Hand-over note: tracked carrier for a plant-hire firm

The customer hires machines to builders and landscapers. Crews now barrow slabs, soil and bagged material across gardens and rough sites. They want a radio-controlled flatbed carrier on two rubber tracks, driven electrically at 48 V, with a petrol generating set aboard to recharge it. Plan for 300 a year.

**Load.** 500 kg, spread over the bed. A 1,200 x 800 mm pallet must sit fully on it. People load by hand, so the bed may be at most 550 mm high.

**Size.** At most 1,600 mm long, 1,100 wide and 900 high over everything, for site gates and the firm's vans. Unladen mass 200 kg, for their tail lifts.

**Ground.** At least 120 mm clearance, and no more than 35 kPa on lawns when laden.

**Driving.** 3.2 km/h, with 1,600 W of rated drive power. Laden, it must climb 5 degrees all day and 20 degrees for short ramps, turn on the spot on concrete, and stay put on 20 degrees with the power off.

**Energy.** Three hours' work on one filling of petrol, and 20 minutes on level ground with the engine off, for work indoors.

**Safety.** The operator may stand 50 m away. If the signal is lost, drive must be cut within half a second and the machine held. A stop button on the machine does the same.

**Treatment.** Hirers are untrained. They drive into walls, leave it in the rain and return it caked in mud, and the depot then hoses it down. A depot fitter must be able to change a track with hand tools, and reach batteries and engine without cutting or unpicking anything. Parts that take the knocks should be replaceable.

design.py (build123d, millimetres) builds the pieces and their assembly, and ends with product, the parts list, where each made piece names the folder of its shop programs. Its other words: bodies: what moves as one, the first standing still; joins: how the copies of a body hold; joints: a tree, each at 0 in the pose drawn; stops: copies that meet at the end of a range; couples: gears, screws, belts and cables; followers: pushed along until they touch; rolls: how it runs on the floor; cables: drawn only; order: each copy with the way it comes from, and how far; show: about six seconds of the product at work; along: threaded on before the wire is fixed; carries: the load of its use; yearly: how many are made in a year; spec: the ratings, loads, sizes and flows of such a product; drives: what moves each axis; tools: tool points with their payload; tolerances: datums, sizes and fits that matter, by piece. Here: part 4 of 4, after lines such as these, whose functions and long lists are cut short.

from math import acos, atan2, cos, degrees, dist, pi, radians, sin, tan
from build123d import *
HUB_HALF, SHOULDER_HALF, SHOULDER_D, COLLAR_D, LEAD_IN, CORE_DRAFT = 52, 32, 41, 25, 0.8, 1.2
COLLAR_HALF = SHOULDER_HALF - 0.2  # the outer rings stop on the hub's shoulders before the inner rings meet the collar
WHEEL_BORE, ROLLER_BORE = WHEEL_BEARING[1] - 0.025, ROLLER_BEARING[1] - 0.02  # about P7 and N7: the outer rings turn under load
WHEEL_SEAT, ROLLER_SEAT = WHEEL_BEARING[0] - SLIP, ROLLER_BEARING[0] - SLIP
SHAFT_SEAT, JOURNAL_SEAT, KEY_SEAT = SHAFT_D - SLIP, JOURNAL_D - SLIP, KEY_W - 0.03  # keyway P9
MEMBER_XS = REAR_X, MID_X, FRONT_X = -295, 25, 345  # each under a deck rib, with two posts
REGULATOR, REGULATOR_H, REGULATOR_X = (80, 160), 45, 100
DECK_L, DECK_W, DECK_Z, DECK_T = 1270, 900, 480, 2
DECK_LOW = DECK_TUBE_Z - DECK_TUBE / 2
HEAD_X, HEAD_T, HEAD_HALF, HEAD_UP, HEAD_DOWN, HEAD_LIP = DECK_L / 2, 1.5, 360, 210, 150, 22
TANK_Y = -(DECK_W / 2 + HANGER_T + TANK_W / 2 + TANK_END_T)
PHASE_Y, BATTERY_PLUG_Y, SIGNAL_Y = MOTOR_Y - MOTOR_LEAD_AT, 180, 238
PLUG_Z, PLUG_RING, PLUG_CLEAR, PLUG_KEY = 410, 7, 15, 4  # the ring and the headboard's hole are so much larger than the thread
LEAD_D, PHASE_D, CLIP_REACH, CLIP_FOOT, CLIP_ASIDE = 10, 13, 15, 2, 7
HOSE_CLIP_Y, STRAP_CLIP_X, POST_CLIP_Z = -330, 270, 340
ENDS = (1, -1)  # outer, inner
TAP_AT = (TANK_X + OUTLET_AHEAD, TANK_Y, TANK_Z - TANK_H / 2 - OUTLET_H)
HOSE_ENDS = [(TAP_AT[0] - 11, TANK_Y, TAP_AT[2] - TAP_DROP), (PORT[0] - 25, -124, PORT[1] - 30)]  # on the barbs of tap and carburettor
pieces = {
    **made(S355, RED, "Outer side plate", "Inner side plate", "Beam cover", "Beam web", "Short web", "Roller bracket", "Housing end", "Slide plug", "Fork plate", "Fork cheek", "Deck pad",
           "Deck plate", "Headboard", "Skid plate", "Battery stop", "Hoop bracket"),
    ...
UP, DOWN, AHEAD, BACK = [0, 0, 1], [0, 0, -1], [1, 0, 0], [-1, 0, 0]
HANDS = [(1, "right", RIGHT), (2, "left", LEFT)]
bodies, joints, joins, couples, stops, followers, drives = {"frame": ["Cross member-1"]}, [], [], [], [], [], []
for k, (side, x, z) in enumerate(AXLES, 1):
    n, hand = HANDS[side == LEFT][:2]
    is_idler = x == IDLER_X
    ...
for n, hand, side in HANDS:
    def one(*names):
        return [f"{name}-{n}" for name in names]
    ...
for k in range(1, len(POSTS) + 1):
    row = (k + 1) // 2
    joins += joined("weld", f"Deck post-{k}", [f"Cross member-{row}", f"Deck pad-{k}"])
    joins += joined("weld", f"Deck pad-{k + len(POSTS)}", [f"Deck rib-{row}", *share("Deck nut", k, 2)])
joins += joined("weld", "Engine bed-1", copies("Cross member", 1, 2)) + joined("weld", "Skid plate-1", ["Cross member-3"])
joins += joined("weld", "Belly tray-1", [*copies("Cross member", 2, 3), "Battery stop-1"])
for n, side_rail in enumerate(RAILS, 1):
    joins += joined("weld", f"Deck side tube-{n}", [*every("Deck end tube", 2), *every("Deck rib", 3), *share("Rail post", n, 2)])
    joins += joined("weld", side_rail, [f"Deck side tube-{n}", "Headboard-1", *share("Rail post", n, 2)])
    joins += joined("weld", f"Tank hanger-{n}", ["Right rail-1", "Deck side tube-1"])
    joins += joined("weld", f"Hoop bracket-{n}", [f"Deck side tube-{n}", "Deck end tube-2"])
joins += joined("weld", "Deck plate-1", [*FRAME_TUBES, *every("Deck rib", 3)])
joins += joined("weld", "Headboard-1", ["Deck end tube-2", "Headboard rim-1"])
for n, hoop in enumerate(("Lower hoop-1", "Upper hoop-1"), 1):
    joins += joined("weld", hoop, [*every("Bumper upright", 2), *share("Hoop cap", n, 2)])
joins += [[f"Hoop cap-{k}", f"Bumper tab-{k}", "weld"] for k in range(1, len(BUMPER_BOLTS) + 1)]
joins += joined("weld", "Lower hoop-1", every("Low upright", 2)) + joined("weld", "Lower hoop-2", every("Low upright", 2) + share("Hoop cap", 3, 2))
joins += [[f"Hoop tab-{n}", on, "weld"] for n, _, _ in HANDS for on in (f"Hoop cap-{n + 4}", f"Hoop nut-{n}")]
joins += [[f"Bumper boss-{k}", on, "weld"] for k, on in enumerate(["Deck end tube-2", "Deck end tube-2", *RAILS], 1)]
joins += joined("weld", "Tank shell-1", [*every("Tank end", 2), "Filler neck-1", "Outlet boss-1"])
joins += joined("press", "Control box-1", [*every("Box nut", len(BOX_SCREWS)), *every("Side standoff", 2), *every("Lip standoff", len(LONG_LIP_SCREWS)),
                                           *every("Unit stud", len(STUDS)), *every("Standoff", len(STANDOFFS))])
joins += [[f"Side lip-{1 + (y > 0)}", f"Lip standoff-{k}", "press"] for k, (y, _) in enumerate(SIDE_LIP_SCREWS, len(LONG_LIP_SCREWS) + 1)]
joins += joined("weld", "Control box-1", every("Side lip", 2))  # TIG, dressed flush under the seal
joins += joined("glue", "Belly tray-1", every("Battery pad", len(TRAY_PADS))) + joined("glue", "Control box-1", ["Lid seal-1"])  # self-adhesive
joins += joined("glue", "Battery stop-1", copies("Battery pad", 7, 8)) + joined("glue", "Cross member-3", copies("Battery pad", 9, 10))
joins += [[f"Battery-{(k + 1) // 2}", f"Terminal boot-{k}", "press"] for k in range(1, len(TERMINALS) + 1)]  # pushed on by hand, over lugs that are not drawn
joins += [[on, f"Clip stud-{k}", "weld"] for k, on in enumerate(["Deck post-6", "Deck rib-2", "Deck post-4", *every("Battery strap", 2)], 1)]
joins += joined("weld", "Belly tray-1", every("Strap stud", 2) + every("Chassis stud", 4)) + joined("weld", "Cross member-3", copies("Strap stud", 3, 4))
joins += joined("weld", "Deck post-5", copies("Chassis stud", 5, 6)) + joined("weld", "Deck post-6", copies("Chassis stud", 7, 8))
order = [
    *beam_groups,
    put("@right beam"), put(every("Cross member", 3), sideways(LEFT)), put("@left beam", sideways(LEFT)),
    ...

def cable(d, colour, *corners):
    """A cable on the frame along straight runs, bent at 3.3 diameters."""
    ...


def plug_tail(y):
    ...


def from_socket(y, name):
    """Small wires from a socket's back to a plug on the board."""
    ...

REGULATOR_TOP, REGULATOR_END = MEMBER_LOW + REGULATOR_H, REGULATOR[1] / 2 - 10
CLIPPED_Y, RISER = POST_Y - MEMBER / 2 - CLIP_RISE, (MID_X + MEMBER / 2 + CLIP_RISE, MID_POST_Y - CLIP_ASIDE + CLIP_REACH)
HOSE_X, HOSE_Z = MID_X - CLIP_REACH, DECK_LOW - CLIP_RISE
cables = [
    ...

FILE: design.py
    cable(LEAD_D, "grey", (REGULATOR_X - 25, REGULATOR_END, REGULATOR_TOP), (REGULATOR_X - 25, REGULATOR_END, REGULATOR_TOP + 35), (*RISER, REGULATOR_TOP + 60), (*RISER, PLUG_Z),
          (FRONT_X - 70, CLIPPED_Y, PLUG_Z), (FRONT_X + 70, CLIPPED_Y, PLUG_Z), (HEAD_X - 110, SIGNAL_Y, PLUG_Z), plug_tail(SIGNAL_Y)),
    from_socket(SIGNAL_Y, "engine"),
    cable(LEAD_D, "black", HOSE_ENDS[0], (TAP_AT[0] - 72, *HOSE_ENDS[0][1:]), (TAP_AT[0] - 98, TANK_Y + 14, DECK_LOW - 14), (HOSE_X, HOSE_CLIP_Y - 60, HOSE_Z), (HOSE_X, HOSE_CLIP_Y + 50, HOSE_Z),
          (HOSE_ENDS[1][0] + 100, -190, HOSE_ENDS[1][2] + 50), (HOSE_ENDS[1][0], -185, HOSE_ENDS[1][2]), HOSE_ENDS[1]),
]

PAYLOAD = 500  # kg
product = {
    "name": "Remote tracked cargo crawler",
    "yearly": 300,
    "pieces": pieces,
    "bodies": bodies,
    "joins": joins,
    "joints": joints,
    "couples": couples,
    "followers": followers,
    "stops": stops,
    "drives": drives,
    # It runs on its tracks, whose travel the raised sprockets set
    "rolls": {"along": AHEAD, "wheels": [[f"{hand} sprocket", f"Sprocket-{n}"] for n, hand, _ in HANDS]},
    "tools": [{"on": "Deck plate-1", "at": [0, 0, DECK_Z], "payload_kg": PAYLOAD}],
    "carries": [{"on": ["Deck plate-1"], "newtons": round(PAYLOAD * 9.81)}],  # spread over the deck
    "tolerances": {name: {"features": [{"at": [d / 2, 0, z], "size": size} for d, z in seats]} for name, size, seats in (
        *[(wheel, "JS7", [(WHEEL_BORE, end * (SHOULDER_HALF + 7)) for end in ENDS]) for wheel in ("Road wheel", "Idler")], ("Top roller", "JS7", [(ROLLER_BORE, -7), (ROLLER_BORE, 7)]),
        ("Wheel axle", "js6", [(WHEEL_SEAT, -COLLAR_HALF - 7), (WHEEL_SEAT, COLLAR_HALF + 7)]), ("Drive shaft", "js6", [(SHAFT_SEAT, -40), (JOURNAL_SEAT, 60)]))},
    "cables": cables,
    "order": order,
    "show": [{"move": {"roll": 1100}, "seconds": 3}, {"move": {"roll": 0}, "seconds": 3}],
    "spec": {"grams": 200000, "volts": 48, "watts": 1600, "use": "vehicle, outdoor"},
}
